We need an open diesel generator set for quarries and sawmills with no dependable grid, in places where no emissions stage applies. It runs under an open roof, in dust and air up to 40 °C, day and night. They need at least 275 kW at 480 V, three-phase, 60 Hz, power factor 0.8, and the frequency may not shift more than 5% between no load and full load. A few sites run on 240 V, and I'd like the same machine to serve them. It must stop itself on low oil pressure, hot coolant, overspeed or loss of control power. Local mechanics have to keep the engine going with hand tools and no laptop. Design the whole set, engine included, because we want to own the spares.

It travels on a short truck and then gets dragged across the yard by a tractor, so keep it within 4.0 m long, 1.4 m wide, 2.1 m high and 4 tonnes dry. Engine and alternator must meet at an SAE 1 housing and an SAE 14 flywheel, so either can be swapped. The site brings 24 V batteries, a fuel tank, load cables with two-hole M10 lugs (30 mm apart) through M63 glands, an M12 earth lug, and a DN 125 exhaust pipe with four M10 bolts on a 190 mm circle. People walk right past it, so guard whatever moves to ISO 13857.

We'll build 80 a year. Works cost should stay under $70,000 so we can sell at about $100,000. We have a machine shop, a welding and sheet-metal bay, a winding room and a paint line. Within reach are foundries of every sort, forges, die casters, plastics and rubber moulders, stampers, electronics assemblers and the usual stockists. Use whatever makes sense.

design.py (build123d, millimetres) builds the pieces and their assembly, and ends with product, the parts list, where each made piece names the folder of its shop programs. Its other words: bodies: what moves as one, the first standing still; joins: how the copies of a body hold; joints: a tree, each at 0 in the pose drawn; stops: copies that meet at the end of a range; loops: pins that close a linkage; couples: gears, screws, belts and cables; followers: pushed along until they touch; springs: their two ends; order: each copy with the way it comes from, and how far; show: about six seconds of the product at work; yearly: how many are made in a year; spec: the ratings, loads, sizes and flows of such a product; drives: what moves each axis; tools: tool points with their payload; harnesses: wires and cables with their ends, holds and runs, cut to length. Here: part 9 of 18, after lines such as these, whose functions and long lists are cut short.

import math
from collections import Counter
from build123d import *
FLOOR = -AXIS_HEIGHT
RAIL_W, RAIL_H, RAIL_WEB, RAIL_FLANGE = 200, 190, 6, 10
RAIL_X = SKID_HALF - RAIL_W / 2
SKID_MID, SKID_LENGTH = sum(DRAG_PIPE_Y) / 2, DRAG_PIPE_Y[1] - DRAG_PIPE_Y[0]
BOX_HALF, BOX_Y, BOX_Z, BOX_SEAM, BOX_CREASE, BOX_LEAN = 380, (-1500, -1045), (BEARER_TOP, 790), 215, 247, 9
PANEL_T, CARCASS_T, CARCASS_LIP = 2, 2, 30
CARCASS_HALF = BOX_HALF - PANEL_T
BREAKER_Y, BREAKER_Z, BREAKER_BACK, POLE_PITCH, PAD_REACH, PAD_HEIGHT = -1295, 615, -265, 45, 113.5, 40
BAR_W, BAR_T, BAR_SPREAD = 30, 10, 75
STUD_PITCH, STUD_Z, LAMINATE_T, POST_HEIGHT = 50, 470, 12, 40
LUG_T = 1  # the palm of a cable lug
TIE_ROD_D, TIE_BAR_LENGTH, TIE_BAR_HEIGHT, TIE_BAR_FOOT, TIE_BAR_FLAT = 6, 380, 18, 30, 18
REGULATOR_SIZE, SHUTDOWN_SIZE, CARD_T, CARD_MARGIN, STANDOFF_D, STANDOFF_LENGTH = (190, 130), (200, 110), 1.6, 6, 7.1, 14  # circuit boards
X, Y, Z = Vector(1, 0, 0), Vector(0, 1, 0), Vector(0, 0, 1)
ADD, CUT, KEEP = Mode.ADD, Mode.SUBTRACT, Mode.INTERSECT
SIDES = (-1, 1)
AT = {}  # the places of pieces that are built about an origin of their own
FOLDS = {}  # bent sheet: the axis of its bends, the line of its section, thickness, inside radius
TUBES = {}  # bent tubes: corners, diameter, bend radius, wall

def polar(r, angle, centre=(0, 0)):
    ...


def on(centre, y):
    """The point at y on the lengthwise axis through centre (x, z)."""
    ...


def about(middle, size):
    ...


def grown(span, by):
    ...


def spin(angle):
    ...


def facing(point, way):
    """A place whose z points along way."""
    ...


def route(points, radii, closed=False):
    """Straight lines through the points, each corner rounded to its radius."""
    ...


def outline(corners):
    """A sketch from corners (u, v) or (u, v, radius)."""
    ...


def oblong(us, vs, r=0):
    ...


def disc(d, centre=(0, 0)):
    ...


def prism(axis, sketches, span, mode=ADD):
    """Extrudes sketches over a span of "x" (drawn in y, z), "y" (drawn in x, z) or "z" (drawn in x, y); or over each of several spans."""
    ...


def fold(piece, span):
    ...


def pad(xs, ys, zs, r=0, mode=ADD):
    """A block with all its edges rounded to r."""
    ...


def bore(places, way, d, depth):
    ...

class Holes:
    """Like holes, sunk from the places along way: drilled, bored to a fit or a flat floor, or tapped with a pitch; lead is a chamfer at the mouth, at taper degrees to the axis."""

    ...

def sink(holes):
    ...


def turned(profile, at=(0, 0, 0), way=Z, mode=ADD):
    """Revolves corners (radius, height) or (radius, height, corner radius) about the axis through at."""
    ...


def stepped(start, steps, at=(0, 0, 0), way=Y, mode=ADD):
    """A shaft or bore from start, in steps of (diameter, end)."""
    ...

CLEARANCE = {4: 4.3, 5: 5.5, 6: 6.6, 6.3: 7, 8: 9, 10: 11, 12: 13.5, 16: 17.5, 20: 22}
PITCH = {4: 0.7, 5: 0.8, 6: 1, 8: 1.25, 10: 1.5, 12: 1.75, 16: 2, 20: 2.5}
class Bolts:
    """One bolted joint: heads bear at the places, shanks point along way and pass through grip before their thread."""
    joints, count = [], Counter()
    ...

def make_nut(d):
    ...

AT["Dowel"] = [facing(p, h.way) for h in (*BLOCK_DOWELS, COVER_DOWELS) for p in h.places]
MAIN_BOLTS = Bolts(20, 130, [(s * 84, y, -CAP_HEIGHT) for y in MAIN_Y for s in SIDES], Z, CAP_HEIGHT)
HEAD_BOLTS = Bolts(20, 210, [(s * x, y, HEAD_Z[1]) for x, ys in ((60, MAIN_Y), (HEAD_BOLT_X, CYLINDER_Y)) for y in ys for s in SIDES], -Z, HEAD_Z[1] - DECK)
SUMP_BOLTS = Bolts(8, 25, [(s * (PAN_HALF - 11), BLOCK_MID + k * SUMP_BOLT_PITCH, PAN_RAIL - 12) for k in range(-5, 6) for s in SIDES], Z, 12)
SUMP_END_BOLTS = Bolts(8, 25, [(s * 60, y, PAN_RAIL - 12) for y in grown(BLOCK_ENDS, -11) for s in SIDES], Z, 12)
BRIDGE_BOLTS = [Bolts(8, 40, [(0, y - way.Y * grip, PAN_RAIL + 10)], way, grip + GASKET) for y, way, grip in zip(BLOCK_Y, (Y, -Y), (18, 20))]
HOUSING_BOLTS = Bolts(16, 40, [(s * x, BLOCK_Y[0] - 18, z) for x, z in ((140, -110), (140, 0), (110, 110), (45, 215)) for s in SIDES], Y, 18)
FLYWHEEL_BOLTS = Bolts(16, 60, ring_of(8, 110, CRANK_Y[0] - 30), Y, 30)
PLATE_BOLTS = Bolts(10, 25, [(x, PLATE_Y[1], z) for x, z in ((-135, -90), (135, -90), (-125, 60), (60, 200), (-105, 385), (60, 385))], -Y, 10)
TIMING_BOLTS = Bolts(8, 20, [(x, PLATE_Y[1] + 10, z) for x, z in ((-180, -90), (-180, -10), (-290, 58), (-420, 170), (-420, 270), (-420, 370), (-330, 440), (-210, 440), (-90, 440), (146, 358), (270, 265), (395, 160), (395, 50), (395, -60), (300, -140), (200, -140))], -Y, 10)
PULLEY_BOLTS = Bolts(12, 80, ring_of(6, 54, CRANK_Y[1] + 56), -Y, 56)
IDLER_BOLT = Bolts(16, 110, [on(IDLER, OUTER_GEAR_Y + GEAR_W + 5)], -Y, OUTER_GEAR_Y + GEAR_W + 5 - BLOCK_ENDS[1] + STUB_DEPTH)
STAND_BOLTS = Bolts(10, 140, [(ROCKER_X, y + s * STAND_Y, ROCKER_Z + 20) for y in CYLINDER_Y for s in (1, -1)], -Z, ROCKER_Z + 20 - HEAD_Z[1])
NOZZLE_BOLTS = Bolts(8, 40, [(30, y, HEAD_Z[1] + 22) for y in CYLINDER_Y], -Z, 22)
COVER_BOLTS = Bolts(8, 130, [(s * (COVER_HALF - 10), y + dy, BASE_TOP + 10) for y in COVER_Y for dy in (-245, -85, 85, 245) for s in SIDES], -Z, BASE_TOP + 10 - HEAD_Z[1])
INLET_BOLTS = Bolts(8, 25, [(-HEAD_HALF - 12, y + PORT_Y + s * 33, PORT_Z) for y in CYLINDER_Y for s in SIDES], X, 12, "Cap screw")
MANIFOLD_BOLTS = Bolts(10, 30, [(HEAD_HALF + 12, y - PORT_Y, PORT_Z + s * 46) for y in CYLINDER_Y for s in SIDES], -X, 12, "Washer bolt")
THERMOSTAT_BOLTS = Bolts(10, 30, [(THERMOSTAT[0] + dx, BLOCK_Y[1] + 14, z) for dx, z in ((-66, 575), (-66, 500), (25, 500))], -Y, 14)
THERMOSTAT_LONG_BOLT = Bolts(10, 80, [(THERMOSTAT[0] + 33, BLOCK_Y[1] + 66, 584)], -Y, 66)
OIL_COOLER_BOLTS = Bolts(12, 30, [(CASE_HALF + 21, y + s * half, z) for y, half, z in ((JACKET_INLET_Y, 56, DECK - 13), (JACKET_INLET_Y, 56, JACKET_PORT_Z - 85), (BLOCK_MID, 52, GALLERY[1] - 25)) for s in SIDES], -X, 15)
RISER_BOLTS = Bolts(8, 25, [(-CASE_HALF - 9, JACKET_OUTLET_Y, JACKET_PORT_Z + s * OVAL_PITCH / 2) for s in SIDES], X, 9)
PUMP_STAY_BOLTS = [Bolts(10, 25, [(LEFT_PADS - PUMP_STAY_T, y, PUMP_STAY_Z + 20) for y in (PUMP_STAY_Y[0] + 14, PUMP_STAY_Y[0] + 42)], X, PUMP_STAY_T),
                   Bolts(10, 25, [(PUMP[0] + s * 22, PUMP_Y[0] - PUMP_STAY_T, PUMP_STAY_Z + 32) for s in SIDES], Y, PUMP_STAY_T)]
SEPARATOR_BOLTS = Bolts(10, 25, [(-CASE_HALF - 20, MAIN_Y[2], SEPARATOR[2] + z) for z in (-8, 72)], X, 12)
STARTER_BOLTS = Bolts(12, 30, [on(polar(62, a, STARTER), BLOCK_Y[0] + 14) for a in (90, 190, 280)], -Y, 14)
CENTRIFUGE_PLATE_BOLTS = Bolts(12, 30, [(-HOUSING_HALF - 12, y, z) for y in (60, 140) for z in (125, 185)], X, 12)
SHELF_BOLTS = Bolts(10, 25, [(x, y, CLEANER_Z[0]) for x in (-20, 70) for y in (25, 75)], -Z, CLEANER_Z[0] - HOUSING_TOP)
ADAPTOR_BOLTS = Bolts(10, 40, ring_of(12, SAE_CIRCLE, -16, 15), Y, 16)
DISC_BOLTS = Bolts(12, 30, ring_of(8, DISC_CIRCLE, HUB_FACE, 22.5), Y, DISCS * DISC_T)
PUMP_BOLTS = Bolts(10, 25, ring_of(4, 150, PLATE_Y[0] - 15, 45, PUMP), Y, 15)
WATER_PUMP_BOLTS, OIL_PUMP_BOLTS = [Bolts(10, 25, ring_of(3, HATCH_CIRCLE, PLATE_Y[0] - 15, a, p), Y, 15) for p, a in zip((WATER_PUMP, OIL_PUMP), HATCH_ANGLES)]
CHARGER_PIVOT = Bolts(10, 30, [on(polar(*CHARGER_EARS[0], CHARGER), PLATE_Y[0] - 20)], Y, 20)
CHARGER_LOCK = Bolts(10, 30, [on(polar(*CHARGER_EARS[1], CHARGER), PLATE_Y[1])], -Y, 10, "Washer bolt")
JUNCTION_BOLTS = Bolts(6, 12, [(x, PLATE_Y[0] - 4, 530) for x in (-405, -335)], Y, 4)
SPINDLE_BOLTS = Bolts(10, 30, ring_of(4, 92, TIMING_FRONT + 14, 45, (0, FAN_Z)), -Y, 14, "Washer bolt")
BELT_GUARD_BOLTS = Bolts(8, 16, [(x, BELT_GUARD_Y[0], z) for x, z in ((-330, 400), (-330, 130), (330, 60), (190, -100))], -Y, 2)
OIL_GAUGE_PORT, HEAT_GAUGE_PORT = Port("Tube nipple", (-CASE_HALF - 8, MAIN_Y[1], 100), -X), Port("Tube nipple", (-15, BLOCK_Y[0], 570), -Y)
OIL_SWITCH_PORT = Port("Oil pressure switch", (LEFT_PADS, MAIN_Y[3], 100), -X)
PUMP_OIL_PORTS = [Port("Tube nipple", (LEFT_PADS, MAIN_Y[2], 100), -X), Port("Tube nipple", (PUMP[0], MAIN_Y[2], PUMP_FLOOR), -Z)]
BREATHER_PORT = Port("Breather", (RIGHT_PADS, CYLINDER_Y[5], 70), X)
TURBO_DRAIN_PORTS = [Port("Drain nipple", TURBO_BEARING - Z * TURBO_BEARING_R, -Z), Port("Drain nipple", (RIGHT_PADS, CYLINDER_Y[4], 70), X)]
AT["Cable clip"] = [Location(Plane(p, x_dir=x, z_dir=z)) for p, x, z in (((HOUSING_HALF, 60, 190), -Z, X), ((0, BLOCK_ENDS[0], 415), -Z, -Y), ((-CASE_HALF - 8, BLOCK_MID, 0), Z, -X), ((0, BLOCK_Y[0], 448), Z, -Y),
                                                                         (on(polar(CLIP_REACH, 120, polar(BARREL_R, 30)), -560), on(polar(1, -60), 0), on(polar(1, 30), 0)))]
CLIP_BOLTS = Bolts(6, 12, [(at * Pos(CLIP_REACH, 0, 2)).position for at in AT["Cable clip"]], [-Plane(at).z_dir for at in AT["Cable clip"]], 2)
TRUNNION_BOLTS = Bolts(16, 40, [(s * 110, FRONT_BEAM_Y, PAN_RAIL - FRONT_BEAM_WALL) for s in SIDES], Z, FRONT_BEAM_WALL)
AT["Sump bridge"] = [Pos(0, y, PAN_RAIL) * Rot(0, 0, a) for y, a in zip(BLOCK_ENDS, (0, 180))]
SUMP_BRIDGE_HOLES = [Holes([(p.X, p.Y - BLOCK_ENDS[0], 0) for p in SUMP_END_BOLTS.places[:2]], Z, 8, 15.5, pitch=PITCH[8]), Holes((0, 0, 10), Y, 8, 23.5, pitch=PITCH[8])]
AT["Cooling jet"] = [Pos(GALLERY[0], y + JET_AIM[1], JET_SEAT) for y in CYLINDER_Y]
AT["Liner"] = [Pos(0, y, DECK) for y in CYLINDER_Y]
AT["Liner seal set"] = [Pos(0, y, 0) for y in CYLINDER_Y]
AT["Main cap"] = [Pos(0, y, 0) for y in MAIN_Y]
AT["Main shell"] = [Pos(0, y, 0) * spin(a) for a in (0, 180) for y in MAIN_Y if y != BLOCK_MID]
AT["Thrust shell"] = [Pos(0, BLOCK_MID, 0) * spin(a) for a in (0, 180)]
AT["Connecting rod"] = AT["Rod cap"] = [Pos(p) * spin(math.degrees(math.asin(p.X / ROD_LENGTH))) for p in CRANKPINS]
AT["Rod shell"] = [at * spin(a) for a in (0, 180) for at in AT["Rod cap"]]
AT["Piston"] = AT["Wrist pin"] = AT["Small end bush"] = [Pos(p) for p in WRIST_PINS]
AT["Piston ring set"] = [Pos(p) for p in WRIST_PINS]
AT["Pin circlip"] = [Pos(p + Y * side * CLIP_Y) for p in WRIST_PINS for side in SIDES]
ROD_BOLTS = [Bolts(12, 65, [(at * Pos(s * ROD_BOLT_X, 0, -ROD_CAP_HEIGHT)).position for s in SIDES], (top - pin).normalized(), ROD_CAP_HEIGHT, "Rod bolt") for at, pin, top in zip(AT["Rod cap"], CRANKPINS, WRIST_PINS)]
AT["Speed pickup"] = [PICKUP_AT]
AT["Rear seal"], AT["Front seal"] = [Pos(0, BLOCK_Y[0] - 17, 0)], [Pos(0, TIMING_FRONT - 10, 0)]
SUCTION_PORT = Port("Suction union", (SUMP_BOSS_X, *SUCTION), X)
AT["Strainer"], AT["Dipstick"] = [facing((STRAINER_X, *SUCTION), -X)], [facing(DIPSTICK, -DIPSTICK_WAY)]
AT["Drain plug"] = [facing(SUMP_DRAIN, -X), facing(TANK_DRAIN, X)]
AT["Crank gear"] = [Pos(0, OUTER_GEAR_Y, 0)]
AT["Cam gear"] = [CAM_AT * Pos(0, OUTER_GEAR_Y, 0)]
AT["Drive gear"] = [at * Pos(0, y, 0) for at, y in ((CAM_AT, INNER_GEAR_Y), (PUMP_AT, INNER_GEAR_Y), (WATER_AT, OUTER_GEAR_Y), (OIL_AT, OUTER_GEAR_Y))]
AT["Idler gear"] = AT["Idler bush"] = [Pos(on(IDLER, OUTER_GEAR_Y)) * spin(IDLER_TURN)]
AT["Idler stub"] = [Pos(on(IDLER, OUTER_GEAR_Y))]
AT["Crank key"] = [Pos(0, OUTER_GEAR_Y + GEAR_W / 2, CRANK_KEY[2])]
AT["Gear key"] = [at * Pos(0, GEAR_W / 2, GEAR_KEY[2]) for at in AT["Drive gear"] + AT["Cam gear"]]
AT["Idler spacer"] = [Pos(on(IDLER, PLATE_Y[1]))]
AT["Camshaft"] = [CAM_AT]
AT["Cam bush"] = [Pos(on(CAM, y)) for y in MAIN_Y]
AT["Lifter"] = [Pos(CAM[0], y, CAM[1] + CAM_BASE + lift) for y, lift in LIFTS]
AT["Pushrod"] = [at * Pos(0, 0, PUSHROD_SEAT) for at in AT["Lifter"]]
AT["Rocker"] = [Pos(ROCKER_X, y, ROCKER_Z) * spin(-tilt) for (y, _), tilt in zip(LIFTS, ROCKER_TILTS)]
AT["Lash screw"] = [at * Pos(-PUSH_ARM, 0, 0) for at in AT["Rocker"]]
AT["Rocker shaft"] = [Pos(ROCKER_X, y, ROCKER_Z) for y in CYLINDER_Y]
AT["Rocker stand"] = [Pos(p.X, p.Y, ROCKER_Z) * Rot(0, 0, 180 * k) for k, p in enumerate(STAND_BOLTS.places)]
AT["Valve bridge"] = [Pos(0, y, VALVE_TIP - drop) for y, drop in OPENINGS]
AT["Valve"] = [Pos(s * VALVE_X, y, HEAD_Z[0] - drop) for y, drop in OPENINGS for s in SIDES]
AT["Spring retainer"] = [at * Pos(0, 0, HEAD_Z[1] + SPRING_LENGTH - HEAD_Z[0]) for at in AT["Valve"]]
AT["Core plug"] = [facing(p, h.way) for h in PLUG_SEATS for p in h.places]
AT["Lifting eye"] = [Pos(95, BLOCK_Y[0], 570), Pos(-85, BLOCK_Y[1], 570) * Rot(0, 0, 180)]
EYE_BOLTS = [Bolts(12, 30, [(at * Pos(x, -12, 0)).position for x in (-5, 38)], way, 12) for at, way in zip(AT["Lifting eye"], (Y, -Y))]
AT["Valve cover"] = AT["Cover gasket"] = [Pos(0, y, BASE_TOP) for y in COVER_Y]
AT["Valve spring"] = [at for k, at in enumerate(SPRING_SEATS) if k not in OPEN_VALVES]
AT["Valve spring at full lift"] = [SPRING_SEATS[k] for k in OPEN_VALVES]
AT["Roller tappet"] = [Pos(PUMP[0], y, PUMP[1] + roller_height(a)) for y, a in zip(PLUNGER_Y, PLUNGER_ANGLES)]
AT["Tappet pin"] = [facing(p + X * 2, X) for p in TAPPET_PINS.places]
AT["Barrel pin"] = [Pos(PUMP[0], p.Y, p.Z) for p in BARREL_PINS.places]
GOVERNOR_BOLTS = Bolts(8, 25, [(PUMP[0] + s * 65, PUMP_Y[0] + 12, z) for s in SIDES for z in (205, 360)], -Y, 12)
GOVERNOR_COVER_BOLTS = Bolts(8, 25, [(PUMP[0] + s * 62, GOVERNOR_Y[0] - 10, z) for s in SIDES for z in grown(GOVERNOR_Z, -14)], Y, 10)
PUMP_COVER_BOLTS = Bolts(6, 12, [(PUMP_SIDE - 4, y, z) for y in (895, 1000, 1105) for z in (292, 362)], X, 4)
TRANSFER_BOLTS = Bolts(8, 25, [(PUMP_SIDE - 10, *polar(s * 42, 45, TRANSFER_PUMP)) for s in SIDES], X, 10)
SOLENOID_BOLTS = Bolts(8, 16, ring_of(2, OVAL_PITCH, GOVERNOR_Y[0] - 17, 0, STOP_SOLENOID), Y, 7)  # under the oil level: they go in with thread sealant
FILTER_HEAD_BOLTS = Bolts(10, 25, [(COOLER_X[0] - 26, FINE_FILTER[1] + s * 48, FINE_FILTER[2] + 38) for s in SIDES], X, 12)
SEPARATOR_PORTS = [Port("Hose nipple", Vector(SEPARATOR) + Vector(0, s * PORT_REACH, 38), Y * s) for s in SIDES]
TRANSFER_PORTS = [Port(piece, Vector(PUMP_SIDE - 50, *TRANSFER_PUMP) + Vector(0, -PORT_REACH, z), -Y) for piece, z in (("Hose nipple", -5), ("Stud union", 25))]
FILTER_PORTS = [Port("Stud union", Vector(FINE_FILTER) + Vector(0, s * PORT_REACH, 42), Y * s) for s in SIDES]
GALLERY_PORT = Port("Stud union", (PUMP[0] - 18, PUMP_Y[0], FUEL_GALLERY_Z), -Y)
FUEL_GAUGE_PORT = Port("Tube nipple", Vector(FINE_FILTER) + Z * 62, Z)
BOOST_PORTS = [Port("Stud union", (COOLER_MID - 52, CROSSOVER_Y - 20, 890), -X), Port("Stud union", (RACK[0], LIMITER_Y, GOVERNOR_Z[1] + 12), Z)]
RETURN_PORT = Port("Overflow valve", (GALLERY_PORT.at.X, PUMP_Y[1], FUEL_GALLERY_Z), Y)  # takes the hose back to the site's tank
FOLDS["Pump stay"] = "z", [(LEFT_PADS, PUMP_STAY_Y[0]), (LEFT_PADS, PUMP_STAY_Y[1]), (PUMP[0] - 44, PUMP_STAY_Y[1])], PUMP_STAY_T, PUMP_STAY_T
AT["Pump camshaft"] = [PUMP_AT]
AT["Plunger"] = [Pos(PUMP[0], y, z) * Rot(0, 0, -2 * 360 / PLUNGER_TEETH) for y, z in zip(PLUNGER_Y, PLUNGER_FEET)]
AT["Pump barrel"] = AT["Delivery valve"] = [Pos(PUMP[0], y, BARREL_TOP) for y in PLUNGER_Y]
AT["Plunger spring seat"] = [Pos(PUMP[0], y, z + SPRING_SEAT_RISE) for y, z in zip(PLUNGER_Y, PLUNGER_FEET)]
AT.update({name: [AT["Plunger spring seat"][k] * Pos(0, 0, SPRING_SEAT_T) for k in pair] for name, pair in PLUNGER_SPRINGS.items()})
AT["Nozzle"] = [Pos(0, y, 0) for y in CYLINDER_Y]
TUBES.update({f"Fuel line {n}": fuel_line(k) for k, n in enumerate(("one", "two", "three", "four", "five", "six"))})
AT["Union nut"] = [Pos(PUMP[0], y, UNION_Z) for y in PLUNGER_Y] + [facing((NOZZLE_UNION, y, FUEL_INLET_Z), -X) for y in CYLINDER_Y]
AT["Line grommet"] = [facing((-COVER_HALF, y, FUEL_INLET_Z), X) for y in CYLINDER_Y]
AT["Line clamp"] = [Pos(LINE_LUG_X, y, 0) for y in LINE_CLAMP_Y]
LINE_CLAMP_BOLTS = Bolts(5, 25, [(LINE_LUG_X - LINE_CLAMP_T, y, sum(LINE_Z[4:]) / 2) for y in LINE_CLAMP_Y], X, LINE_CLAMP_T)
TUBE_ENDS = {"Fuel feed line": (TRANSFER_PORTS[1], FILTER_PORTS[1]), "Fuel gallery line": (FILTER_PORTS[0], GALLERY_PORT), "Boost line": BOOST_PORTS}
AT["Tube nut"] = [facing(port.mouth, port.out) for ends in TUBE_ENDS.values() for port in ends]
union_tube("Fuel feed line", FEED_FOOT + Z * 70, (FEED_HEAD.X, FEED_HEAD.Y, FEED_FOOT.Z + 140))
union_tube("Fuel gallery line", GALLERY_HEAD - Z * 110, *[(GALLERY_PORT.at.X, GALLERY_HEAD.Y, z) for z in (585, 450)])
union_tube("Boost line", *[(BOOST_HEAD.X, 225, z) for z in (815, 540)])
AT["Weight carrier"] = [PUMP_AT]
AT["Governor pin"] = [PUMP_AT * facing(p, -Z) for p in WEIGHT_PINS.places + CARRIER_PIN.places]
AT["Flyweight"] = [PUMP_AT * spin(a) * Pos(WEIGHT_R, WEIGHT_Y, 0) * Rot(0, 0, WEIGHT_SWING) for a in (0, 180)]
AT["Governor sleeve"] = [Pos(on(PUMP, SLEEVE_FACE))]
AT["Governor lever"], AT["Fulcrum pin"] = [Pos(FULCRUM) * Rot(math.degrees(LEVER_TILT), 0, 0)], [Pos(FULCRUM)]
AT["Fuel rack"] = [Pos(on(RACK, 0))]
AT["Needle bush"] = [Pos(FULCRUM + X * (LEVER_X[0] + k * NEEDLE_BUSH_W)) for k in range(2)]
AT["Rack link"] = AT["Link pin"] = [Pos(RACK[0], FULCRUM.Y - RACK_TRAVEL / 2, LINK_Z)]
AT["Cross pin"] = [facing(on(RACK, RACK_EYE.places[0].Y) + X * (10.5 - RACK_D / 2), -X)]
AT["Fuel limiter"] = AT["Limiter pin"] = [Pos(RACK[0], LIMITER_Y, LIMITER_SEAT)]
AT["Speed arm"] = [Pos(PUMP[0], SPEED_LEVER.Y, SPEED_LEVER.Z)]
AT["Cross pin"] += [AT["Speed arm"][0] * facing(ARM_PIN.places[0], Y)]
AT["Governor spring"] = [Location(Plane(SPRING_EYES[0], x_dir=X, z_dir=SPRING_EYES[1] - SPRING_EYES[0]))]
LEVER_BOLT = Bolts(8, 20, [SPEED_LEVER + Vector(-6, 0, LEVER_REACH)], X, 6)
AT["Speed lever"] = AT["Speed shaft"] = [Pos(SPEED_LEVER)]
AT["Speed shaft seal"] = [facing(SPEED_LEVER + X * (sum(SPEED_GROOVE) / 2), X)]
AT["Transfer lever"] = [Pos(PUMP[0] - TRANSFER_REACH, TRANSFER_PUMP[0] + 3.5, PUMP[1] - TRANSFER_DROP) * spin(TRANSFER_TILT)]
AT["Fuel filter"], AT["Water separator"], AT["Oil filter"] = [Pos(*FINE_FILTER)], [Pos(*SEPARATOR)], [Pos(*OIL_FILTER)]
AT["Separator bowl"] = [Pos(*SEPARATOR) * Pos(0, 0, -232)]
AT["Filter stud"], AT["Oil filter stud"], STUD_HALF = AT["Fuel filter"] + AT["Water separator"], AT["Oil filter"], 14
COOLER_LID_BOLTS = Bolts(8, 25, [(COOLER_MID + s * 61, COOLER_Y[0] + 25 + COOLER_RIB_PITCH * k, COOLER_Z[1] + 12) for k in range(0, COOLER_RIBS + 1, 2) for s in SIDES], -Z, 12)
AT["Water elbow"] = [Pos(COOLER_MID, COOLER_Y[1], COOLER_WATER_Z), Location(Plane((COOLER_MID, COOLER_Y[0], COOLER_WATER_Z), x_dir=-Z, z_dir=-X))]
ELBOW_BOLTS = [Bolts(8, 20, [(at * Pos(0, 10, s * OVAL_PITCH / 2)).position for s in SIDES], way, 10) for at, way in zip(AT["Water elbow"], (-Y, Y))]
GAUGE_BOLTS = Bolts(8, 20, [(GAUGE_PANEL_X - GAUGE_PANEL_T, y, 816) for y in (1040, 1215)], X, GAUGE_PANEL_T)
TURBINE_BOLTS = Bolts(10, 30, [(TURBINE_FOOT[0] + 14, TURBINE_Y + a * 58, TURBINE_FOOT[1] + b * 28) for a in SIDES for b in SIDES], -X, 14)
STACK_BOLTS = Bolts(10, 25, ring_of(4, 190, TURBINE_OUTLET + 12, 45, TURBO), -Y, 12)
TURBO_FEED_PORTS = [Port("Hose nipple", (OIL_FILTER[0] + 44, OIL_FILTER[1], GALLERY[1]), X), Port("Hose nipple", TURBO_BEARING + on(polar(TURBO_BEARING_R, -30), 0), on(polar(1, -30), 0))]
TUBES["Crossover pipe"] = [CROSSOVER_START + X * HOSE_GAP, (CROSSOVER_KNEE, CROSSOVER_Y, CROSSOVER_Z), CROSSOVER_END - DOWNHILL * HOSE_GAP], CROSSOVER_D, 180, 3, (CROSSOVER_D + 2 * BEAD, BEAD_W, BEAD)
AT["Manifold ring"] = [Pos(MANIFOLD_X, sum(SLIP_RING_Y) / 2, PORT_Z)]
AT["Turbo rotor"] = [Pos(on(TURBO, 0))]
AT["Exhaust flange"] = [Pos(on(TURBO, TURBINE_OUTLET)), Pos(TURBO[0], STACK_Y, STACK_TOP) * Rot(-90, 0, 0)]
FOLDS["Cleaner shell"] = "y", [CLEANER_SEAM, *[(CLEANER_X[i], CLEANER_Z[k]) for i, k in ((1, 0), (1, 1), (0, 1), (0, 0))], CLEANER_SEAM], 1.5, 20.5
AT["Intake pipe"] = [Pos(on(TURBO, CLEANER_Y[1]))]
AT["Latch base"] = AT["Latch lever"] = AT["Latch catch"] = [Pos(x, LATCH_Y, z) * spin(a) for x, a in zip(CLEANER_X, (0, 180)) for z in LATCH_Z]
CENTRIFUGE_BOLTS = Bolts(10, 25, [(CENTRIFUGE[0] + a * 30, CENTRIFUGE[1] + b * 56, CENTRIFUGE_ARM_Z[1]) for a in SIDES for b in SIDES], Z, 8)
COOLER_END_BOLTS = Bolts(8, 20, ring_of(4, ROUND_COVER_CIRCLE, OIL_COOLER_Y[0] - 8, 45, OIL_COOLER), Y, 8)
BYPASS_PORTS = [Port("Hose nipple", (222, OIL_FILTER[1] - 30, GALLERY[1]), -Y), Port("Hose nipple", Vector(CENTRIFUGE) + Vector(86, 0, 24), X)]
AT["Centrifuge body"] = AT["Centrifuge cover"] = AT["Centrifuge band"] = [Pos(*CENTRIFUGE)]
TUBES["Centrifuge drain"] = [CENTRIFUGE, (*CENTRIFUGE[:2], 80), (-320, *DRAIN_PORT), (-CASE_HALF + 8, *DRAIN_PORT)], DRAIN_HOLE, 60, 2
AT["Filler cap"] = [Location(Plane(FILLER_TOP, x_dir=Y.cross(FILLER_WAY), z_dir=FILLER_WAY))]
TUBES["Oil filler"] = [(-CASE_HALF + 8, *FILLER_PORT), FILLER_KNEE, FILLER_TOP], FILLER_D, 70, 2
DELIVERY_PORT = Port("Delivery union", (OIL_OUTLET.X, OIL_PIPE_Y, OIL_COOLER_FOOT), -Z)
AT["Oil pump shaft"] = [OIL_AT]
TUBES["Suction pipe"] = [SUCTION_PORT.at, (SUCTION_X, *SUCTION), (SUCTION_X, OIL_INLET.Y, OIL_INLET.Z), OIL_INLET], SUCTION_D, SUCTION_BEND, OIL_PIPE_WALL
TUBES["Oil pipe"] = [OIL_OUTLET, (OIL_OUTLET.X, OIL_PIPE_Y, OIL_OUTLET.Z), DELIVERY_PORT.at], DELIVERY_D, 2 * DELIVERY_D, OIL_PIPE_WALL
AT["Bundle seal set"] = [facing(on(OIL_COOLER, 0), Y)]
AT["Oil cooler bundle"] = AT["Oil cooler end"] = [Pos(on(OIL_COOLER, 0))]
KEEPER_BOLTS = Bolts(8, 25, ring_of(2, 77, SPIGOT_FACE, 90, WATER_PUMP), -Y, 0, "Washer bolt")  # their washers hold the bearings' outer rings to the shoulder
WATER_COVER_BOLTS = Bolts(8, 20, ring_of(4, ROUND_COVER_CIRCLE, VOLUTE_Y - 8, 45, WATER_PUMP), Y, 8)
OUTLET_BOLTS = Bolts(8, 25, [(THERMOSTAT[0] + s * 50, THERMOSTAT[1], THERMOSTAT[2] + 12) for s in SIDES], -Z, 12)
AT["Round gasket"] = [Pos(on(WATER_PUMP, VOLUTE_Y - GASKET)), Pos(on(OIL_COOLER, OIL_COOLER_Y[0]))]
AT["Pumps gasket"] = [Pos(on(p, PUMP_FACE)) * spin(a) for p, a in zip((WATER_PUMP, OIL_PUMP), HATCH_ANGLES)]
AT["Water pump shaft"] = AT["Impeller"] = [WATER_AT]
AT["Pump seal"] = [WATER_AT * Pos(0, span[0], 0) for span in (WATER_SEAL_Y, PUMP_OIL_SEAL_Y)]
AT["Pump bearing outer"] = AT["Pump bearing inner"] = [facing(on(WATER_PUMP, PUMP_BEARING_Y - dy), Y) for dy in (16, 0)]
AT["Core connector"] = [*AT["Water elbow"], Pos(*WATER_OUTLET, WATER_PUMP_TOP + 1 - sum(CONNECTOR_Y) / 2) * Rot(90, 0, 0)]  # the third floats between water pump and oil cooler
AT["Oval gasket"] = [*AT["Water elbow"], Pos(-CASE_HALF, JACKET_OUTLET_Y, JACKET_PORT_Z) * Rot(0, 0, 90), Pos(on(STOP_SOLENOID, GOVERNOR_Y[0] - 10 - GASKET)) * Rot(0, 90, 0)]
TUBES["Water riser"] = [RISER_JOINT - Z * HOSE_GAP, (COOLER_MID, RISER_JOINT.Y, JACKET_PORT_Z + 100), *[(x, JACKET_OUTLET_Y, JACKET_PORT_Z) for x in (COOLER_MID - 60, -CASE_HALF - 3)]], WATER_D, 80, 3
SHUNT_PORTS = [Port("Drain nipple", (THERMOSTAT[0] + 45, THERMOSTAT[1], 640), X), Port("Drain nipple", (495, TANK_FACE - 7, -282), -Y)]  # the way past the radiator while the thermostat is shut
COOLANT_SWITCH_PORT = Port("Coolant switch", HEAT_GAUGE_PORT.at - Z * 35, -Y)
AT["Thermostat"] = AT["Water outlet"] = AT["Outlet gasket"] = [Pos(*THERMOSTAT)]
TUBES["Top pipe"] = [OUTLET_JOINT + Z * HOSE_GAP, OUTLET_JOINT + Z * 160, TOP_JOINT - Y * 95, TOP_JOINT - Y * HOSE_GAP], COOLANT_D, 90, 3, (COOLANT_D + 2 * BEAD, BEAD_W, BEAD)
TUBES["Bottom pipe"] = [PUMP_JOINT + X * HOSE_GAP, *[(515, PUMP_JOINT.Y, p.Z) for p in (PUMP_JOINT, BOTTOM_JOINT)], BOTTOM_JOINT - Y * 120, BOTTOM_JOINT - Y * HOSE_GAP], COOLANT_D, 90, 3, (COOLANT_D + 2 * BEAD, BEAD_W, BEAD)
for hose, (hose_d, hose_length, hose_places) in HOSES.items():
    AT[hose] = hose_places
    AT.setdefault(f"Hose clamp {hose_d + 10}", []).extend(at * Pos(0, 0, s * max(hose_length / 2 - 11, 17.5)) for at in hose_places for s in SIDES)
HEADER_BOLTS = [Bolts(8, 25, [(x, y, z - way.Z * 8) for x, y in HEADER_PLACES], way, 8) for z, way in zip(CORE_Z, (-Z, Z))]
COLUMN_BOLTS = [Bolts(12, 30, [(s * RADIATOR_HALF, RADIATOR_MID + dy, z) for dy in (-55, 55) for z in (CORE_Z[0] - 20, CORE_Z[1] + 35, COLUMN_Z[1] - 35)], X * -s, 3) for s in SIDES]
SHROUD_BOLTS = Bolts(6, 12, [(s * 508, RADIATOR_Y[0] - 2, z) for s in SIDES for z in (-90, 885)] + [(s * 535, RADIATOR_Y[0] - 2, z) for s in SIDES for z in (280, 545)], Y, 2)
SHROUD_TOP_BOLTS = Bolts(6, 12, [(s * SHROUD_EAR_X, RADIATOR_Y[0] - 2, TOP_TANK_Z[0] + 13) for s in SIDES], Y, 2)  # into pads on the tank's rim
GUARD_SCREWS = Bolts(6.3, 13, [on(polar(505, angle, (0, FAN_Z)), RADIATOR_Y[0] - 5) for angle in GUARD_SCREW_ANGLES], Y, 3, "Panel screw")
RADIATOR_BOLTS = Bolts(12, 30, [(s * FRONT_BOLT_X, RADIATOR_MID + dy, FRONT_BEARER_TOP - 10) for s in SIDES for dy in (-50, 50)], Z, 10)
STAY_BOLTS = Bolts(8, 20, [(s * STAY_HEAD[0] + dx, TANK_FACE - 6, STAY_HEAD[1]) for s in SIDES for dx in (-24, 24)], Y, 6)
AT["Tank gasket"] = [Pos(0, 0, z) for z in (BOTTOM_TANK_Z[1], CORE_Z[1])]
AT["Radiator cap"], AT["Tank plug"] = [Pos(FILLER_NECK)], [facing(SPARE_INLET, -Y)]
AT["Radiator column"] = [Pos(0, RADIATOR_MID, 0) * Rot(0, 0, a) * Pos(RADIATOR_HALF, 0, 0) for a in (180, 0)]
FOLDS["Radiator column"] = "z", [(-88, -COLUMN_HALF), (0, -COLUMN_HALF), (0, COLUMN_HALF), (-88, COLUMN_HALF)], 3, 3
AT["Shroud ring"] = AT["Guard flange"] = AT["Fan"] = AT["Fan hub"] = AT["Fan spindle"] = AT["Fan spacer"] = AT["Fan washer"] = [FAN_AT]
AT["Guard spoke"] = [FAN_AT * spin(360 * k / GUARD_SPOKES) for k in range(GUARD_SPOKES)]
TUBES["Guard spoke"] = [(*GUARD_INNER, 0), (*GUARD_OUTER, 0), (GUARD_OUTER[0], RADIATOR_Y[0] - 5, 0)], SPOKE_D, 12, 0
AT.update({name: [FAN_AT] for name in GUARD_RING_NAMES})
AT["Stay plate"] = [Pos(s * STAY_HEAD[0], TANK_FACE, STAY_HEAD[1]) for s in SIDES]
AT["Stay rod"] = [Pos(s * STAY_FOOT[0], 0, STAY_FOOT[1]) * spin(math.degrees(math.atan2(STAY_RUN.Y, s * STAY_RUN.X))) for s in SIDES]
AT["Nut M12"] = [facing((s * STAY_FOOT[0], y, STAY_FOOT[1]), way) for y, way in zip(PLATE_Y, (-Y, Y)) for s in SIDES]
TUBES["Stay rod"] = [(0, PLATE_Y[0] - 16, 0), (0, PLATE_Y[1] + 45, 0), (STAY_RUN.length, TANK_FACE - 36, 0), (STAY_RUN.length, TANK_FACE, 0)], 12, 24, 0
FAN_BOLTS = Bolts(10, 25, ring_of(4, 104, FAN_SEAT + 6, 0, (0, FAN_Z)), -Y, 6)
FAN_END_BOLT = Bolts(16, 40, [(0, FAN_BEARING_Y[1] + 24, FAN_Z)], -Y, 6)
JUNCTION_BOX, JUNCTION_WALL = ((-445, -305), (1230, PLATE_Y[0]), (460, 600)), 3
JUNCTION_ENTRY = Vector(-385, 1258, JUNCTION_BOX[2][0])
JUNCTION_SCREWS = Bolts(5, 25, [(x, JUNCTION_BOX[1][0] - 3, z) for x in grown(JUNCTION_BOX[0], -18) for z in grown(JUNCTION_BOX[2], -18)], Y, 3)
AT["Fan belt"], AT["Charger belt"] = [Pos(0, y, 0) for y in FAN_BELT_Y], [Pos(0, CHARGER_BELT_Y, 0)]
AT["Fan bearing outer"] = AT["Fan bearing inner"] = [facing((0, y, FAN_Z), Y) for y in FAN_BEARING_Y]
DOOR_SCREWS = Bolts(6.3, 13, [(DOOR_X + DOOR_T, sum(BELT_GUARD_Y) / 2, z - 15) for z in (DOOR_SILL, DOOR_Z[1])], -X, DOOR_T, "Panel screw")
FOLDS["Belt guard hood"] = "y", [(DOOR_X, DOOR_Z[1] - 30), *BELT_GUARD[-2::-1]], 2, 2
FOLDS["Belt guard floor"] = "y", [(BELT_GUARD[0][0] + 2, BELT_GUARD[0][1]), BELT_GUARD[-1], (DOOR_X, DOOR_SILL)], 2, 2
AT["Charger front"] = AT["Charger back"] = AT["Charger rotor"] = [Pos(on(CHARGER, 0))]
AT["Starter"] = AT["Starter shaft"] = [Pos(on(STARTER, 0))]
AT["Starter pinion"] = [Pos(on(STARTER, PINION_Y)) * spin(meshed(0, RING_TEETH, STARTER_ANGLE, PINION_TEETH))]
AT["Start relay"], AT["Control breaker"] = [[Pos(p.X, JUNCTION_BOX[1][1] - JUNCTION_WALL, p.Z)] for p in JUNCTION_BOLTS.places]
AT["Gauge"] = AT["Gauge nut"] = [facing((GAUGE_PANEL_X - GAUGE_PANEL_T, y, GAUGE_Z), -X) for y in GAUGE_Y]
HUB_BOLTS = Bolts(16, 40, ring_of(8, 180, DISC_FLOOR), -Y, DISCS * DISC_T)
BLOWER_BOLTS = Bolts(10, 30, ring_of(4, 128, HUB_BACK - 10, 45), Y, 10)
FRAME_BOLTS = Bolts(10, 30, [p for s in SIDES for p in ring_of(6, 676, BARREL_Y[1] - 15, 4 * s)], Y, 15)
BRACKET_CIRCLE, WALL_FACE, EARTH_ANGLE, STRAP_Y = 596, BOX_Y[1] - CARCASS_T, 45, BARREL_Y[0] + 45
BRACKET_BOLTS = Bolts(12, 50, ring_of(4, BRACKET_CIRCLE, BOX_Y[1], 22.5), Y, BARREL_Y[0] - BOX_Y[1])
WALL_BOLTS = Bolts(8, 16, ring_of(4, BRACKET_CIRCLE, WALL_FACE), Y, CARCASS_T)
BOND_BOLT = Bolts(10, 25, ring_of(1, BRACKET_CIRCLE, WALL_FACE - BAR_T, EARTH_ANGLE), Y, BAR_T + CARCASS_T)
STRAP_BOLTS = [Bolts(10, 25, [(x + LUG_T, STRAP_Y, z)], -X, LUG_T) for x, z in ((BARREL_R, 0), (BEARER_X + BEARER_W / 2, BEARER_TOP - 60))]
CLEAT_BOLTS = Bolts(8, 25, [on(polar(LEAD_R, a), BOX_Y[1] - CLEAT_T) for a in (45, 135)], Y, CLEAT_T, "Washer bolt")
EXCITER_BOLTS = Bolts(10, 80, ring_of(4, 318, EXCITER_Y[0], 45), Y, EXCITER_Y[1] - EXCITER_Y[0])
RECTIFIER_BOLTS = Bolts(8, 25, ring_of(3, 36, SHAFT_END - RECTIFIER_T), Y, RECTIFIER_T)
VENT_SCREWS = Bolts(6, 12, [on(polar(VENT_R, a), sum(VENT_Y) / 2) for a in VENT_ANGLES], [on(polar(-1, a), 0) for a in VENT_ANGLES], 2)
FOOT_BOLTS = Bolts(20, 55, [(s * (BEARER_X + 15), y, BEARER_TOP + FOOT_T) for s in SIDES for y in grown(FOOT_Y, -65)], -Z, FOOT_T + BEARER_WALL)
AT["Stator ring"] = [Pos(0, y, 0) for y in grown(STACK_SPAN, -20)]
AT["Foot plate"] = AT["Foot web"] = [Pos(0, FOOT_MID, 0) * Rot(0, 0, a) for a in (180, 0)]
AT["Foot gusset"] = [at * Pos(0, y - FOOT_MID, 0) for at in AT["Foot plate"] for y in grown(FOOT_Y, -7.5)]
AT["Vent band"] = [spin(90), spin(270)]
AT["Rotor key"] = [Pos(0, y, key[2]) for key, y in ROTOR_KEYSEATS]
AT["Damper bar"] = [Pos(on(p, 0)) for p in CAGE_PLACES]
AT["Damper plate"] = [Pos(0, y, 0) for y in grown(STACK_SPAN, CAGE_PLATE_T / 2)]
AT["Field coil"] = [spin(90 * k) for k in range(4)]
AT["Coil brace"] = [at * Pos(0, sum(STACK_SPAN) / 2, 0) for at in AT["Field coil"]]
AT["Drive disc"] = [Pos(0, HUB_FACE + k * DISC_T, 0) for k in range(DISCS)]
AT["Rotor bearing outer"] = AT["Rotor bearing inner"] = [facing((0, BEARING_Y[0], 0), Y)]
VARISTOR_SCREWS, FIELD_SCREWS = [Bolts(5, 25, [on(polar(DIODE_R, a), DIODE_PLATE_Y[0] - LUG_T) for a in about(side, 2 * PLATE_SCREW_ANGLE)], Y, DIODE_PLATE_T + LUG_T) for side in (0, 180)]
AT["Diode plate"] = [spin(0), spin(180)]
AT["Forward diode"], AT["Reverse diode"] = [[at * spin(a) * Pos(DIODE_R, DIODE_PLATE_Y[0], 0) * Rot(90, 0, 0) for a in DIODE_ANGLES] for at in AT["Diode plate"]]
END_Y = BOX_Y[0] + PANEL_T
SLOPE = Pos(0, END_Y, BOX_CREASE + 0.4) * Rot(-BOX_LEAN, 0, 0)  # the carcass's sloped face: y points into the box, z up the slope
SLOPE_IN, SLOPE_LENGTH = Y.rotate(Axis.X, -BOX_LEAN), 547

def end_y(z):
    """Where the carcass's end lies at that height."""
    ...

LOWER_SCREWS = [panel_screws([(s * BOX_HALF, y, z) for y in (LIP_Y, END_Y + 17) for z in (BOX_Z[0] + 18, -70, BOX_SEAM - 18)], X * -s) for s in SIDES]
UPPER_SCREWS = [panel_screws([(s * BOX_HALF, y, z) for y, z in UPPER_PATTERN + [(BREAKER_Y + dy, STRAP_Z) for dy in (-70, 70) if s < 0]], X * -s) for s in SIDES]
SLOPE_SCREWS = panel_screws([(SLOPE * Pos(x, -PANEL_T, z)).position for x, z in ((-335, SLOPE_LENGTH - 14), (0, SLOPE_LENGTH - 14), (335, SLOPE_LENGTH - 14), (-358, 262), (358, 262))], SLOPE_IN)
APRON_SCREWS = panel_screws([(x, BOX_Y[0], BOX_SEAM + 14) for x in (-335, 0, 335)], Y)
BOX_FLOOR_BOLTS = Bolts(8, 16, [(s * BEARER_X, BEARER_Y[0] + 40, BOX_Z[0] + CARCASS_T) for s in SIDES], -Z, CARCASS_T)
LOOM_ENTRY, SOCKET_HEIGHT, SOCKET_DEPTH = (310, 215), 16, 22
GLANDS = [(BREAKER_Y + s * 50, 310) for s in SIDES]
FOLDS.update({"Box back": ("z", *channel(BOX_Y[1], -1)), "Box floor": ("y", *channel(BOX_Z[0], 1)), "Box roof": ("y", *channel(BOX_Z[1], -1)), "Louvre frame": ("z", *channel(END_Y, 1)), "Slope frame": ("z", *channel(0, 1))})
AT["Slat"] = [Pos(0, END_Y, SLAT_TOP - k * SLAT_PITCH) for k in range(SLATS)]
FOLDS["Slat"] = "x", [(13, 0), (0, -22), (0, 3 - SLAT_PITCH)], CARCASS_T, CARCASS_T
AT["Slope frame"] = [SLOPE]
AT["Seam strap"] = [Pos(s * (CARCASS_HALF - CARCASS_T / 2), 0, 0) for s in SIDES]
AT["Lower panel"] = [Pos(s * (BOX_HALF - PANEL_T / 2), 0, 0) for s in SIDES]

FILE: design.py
def upper_panel(side, openings):
    top = BOX_Z[1]
    with BuildPart() as panel:
        prism("x", outline([(END_Y, BOX_SEAM + 1, 2), (BOX_Y[1], BOX_SEAM + 1, 2), (BOX_Y[1], top, 2), (end_y(top), top, 2), (END_Y, BOX_CREASE)]) - openings, (side * CARCASS_HALF, side * BOX_HALF))
        UPPER_SCREWS[side > 0].clear()
    return panel.part


def breaker_face(play=0):
    return oblong(about(BREAKER_Y, 112 + play), grown((597, 743), play / 2), 2) + oblong(about(BREAKER_Y, 168 + play), grown((613, 701), play / 2), 2)


def make_breaker_panel():
    return upper_panel(-1, breaker_face(2))


def make_gland_panel():  # holes for M63 glands
    return upper_panel(1, [disc(63.3, p) for p in GLANDS])


AT["Blind grommet"] = [facing((BOX_HALF, *p), -X) for p in GLANDS]
AT["Loom socket"] = [facing(on(LOOM_ENTRY, BOX_Y[1]), Y), facing(JUNCTION_ENTRY, -Z)]
AT["Socket nut"] = [at * Pos(0, 0, -wall) for at, wall in zip(AT["Loom socket"], (CARCASS_T, JUNCTION_WALL))]


def make_loom_socket():
    with BuildPart() as socket:
        stepped(-SOCKET_DEPTH, [(32, 0), (44, 4), (34, SOCKET_HEIGHT)], way=Z)
    return socket.part


SLOPE_FOOT = (END_Y, SLOPE.position.Z)
FOLDS["Slope cover"] = "x", [(END_Y, BOX_SEAM), SLOPE_FOOT, polar(SLOPE_LENGTH + 2, 90 - BOX_LEAN, SLOPE_FOOT)], PANEL_T, PANEL_T


def make_slope_cover():
    with BuildPart() as cover:
        fold("Slope cover", about(0, 2 * BOX_HALF))
        SLOPE_SCREWS.clear()
        APRON_SCREWS.clear()
    return cover.part


# ---- Breaker and bars
BOARD_X, BAR_X, BREAKER_FRONT = (BREAKER_BACK, BREAKER_BACK + LAMINATE_T), BREAKER_BACK - PAD_HEIGHT, BREAKER_BACK - 110
LOAD_X, LINE_POST_Z, LOAD_POST_Z, CT_Z, LINE_END, LOAD_END = BOARD_X[1] + POST_HEIGHT, 365, 462, 392, 285, 380
POLES = (-1, 0, 1)
TOGGLE = Vector(BREAKER_FRONT + 15, BREAKER_Y, 660)
TERMINAL_Y, STUD_X = (WALL_FACE - POST_HEIGHT - LAMINATE_T, WALL_FACE - POST_HEIGHT), [STUD_PITCH * (k - 4) for k in range(10)]
BOARD_TIES = [(BREAKER_Y + 135, z) for z in (530, 670)]
BREAKER_SCREWS = Bolts(5, 110, [(BREAKER_BACK - 100, BREAKER_Y + s * POLE_PITCH / 2, z) for s in SIDES for z in about(BREAKER_Z, 180)], X, 100, "Cap screw")
PAD_BOLTS = [Bolts(10, 30, [(BAR_X - BAR_T, BREAKER_Y + k * POLE_PITCH, BREAKER_Z + s * PAD_REACH) for k in POLES], X, BAR_T, "Washer bolt") for s in SIDES]
# The breaker's board spans between two angles: one on the box's back, one across the opening of the sloped frame
ANGLE_LEG, ANGLE_WALL, ANGLE_LENGTH, ANGLE_Z, BOARD_Z = 40, 8, 530, 515, (300, 748)
AT["Board angle"] = [Pos(BOARD_X[0], WALL_FACE, ANGLE_Z), SLOPE * Pos(BOARD_X[0], CARCASS_T, SLOPE_LENGTH / 2 - 2) * Rot(180, 0, 0)]
BOARD_BOLTS = Bolts(8, 25, [(at * Pos(LAMINATE_T, -25, z)).position for at in AT["Board angle"] for z in (-180, 180)], -X, LAMINATE_T, "Washer bolt")
LINE_FEET = Bolts(8, 25, [(BOARD_X[1], BREAKER_Y + k * BAR_SPREAD, LINE_POST_Z) for k in POLES], -X, LAMINATE_T, "Washer bolt")
LOAD_FEET = Bolts(8, 25, [(BOARD_X[0], BREAKER_Y + k * POLE_PITCH, LOAD_POST_Z) for k in POLES], X, LAMINATE_T, "Washer bolt")
POST_FEET = Bolts(8, 16, [(STUD_X[k] + STUD_PITCH / 2, BOX_Y[1], STUD_Z - 42) for k in (1, 8)], -Y, CARCASS_T)

LINE_HEADS = Bolts(8, 20, [(BAR_X - BAR_T, p.Y, p.Z) for p in LINE_FEET.places], X, BAR_T)
LOAD_HEADS = Bolts(8, 20, [(LOAD_X + BAR_T, p.Y, p.Z) for p in LOAD_FEET.places], -X, BAR_T)
POST_HEADS = Bolts(8, 25, [(p.X, TERMINAL_Y[0], p.Z) for p in POST_FEET.places], Y, LAMINATE_T, "Washer bolt")
LEAD_STUDS = Bolts(10, 45, [(x, TERMINAL_Y[1], STUD_Z) for x in STUD_X], -Y, LAMINATE_T, "Washer bolt")
LINE_STUDS = Bolts(10, 40, [(BAR_X, BREAKER_Y - k * BAR_SPREAD, LINE_END + 15) for k in POLES], -X, BAR_T)
EARTH_STUD, LINK_STUD = [Bolts(d, length, [on(polar(r, EARTH_ANGLE), BOX_Y[1])], -Y, CARCASS_T) for d, length, r in ((12, 50, 355), (10, 40, 410))]  # for the site's earth; for the neutral link and the meter box
SKID_EARTH_BOLT = Bolts(12, 50, [(-RAIL_WEB / 2 - RAIL_X, SKID_MID, FLOOR + 110)], X, RAIL_WEB)
AT["Nut M12"] += SKID_EARTH_BOLT.nut_places() + EARTH_STUD.nut_places(BAR_T)
AT["Terminal nut"] = LEAD_STUDS.nut_places(BAR_T + LUG_T) + LINE_STUDS.nut_places(LUG_T) + LINK_STUD.nut_places(BAR_T + LUG_T)


def make_board_angle():
    with BuildPart() as angle:
        prism("z", oblong((-ANGLE_LEG, 0), (-ANGLE_LEG, 0)) - oblong((-ANGLE_LEG, -ANGLE_WALL), (-ANGLE_LEG, -ANGLE_WALL)), about(0, ANGLE_LENGTH))
        BOARD_BOLTS.tap(AT["Board angle"][0])
    return angle.part


TIE_HOLES = Holes([(BOARD_X[0], y + s * 7, z) for y, z in BOARD_TIES for s in SIDES], X, 8, LAMINATE_T)


def make_breaker_board():
    with BuildPart() as board:
        prism("x", outline([(end_y(z) + 7, z, 6) for z in BOARD_Z] + [(WALL_FACE - 4, z, 6) for z in BOARD_Z[::-1]]), BOARD_X)
        for joint in (BOARD_BOLTS, LINE_FEET, LOAD_FEET):
            joint.clear()
        BREAKER_SCREWS.tap()
        sink([TIE_HOLES])
    return board.part


def make_breaker():
    with BuildPart() as breaker:
        pad((BREAKER_FRONT, BREAKER_BACK), about(BREAKER_Y, 140), about(BREAKER_Z, 255))
        prism("x", [oblong(about(BREAKER_Y + k * POLE_PITCH, 31.5), about(BREAKER_Z + s * 127.5, 56)) for k in POLES for s in SIDES], (BREAKER_FRONT, BAR_X), CUT)
        prism("y", Pos(TOGGLE.X, TOGGLE.Z) * (disc(24) + outline([polar(6, 70), polar(40, 160, polar(6, 70)), polar(40, 200, polar(6, 290)), polar(6, 290)])), about(BREAKER_Y, 24.2), CUT)
        prism("x", breaker_face() - oblong(about(BREAKER_Y, 30), about(TOGGLE.Z, 50), 3), (BREAKER_FRONT - 10, BREAKER_FRONT))
        BREAKER_SCREWS.cut(10, -20, 0)
        BREAKER_SCREWS.clear()
        for joint in PAD_BOLTS:
            joint.tap()
    return breaker.part


AT["Breaker handle"] = [Pos(TOGGLE) * spin(20)]


def make_breaker_handle():
    with BuildPart() as handle:
        prism("y", disc(23.9) + oblong((-48, 0), (-6, 6), 3), (-12, 12))
    return handle.part


def line_bar_corners(spread):
    centre = [(spread, LINE_END), (spread, 432), (0, 478), (0, BREAKER_Z - PAD_REACH + 13)]
    bends = [0, 20, 20, 0] if spread else [0] * 4
    return [(y + s * BAR_W / 2, z, r) for s in SIDES for (y, z), r in list(zip(centre, bends))[::s]]


def line_bar_holes(spread):
    x = BAR_T / 2
    return [Holes([(x, 0, BREAKER_Z - PAD_REACH), (x, spread, LINE_END + 15), (x, spread, LINE_END + 45)], -X, 11, BAR_T), Holes((x, spread, LINE_POST_Z), -X, 9, BAR_T)]


def line_bar(spread):
    """From the breaker's pad down through its current transformer to a bar end 30 for the stator leads."""
    with BuildPart() as bar:
        prism("x", outline(line_bar_corners(spread)), about(0, BAR_T))
        sink(line_bar_holes(spread))
    return bar.part


AT["Line bar"] = [Pos(BAR_X - BAR_T / 2, BREAKER_Y, 0)]
AT["Cranked line bar"] = [Pos(BAR_X - BAR_T / 2, BREAKER_Y + s * POLE_PITCH, 0) * Rot(0, 0, 90 - 90 * s) for s in SIDES]
AT["Load bar"] = [Pos(0, BREAKER_Y + k * POLE_PITCH, 0) for k in POLES]
AT["Current transformer"] = [Pos(BAR_X - BAR_T / 2, BREAKER_Y + k * BAR_SPREAD, CT_Z) for k in POLES]
AT["Insulator"] = LINE_FEET.nut_places() + LOAD_FEET.nut_places() + POST_FEET.nut_places()


def make_line_bar():
    return line_bar(0)


def make_cranked_line_bar():
    return line_bar(BAR_SPREAD - POLE_PITCH)


LOAD_BAR_LINE = [(BAR_X - BAR_T / 2, 0, BREAKER_Z + PAD_REACH - 13), (BAR_X - BAR_T / 2, 0, 767), (LOAD_X + BAR_T / 2, 0, 767), (LOAD_X + BAR_T / 2, 0, LOAD_END)]
BAR_BEND = 1.5 * BAR_T


def load_bar_holes():
    back = LOAD_X + BAR_T
    return [Holes([(back, 0, LOAD_END + dz) for dz in (15, 45)], -X, 11, BAR_T), Holes((back, 0, LOAD_POST_Z), -X, 9, BAR_T), Holes((BAR_X - BAR_T, 0, BREAKER_Z + PAD_REACH), X, 11, BAR_T)]


def make_load_bar():  # bar end 30 for the load cables
    with BuildPart() as bar:
        sweep(Pos(*LOAD_BAR_LINE[0]) * oblong(about(0, BAR_T), about(0, BAR_W)).face(), route(LOAD_BAR_LINE, [BAR_BEND] * 4))
        sink(load_bar_holes())
    return bar.part


# ---- Terminal board, connected in series star for 480 V: links T4-T7, T5-T8 and T6-T9; T10 to T12 and the earth link on the neutral bar
STUD_FACE, NEUTRAL_ENDS = TERMINAL_Y[0] - BAR_T, (STUD_X[6] - BAR_W / 2, STUD_X[-1] + 90)
AT["Link bar"] = [Pos(x + STUD_PITCH / 2, 0, 0) for x in STUD_X[:6:2]]


def make_terminal_board():
    with BuildPart() as board:
        prism("y", oblong(grown((STUD_X[0], STUD_X[-1]), 25), (STUD_Z - 65, STUD_Z + 25), 6), TERMINAL_Y)
        POST_HEADS.clear()
        LEAD_STUDS.clear()
    return board.part


def stud_bar(ends, holes):
    with BuildPart() as bar:
        pad(ends, (STUD_FACE, TERMINAL_Y[0]), about(STUD_Z, BAR_W))
        sink(holes)
    return bar.part


def link_bar_holes():
    return [Holes([(x, STUD_FACE, STUD_Z) for x in about(0, STUD_PITCH)], Y, 10, BAR_T, pitch=PITCH[10])]


def make_link_bar():
    return stud_bar(about(0, STUD_PITCH + BAR_W), link_bar_holes())


def neutral_bar_holes():
    return [Holes([(x, STUD_FACE, STUD_Z) for x in STUD_X[6:]], Y, 10, BAR_T, pitch=PITCH[10]), Holes([(NEUTRAL_ENDS[1] - dx, STUD_FACE, STUD_Z) for dx in (15, 45)], Y, 11, BAR_T)]


def make_neutral_bar():  # bar end 30 for the load's neutral
    return stud_bar(NEUTRAL_ENDS, neutral_bar_holes())


AT["Earth bar"] = [spin(EARTH_ANGLE)]
EARTH_RADII = [math.hypot(p.X, p.Z) for p in BOND_BOLT.places + EARTH_STUD.places + LINK_STUD.places]


def earth_bar_holes():
    bond, *studs = [(r, WALL_FACE - BAR_T, 0) for r in EARTH_RADII]
    return [Holes(bond, Y, CLEARANCE[10], BAR_T), *[Holes(at, Y, stud.d, BAR_T, pitch=PITCH[stud.d]) for at, stud in zip(studs, (EARTH_STUD, LINK_STUD))]]


def make_earth_bar():  # on bare metal, and bolted through the wall into the alternator's frame
    with BuildPart() as bar:
        pad(grown(EARTH_RADII[::2], 18), (WALL_FACE - BAR_T, WALL_FACE), about(0, BAR_W))
        sink(earth_bar_holes())
    return bar.part


def make_terminal_nut():
    with BuildPart() as nut:
        turned([(5, 0), (11, 0), (11, 1.6), (7, 2.4), (5, 2.4)])
        add(Pos(0, 0, 2.4) * make_nut(10))
    return nut.part


def make_insulator():
    with BuildPart() as post:
        turned([(4, 0), (15, 0), (15, 12), (20, 14), (20, 26), (15, 28), (15, 40), (4, 40), (4, 24), (0, 24), (0, 16), (4, 16)])
    return post.part


TERMINAL_PITCH, TERMINAL_DEPTH = 9, 10
CT_TERMINALS = Vector(-32, 0, 30 + TERMINAL_DEPTH)


def screw_terminals(mouth, out, row, count=2, pitch=TERMINAL_PITCH):
    """The terminal block of a bought unit; the wires go in at mouth."""
    face = Plane(mouth, row, out)
    extrude(face * oblong(about(0, count * pitch), (-4, 4), 1).face(), -TERMINAL_DEPTH)
    bore([face.from_local_coords(((k - (count - 1) / 2) * pitch, 0)) for k in range(count)], -out, 3.5, 6)


def make_current_transformer():
    with BuildPart() as case:
        prism("z", oblong((-42, 42), (-33, 33), 8) - oblong(about(0, BAR_T + 0.5), about(0, BAR_W + 0.5)), (0, 30))
        prism("z", [oblong((s * BAR_T / 2, s * 12), (-8, 8)) for s in SIDES], (30, 36))
        screw_terminals(CT_TERMINALS, Z, Y)
    return case.part


# ---- Circuit boards and tie bars
def card_holes(size):
    return [(u, v) for u in about(0, size[0] - 2 * CARD_MARGIN) for v in about(0, size[1] - 2 * CARD_MARGIN)]


def card_place(x, wall, z):
    """A board faces the louvred end, on standoffs that are pressed into the sheet whose far face lies at y = wall."""
    return Location(Plane((x, wall - STANDOFF_LENGTH, z), X, -Y))


def card_screws(at, size):
    return Bolts(4, 8, [(at * Pos(*p, CARD_T)).position for p in card_holes(size)], Y, CARD_T, "Cap screw")


def standoff_holes(screws):
    screws.cut(STANDOFF_D, CARD_T, CARD_T + STANDOFF_LENGTH)


def card(size):
    with BuildPart() as board:
        prism("z", oblong(about(0, size[0]), about(0, size[1])) - [disc(CLEARANCE[4], p) for p in card_holes(size)], (0, CARD_T))
    return board.part


AT["Regulator board"] = [card_place(15, BOX_Y[1], 665)]
REGULATOR_SCREWS = card_screws(AT["Regulator board"][0], REGULATOR_SIZE)


def make_regulator_board():
    return card(REGULATOR_SIZE)


AT["Tie bar"] = [Pos(x, WALL_FACE, z) for x, z in ((180, 475), (352, 525))]
TIE_BAR_END = [(TIE_BAR_HEIGHT, 0), (TIE_ROD_D / 2, TIE_BAR_HEIGHT), (TIE_ROD_D / 2, TIE_BAR_HEIGHT + TIE_BAR_FOOT)]
TUBES["Tie bar"] = [(0, -high, s * (TIE_BAR_LENGTH / 2 + far)) for s in SIDES for high, far in TIE_BAR_END[::s]], TIE_ROD_D, 1.5 * TIE_ROD_D, 0
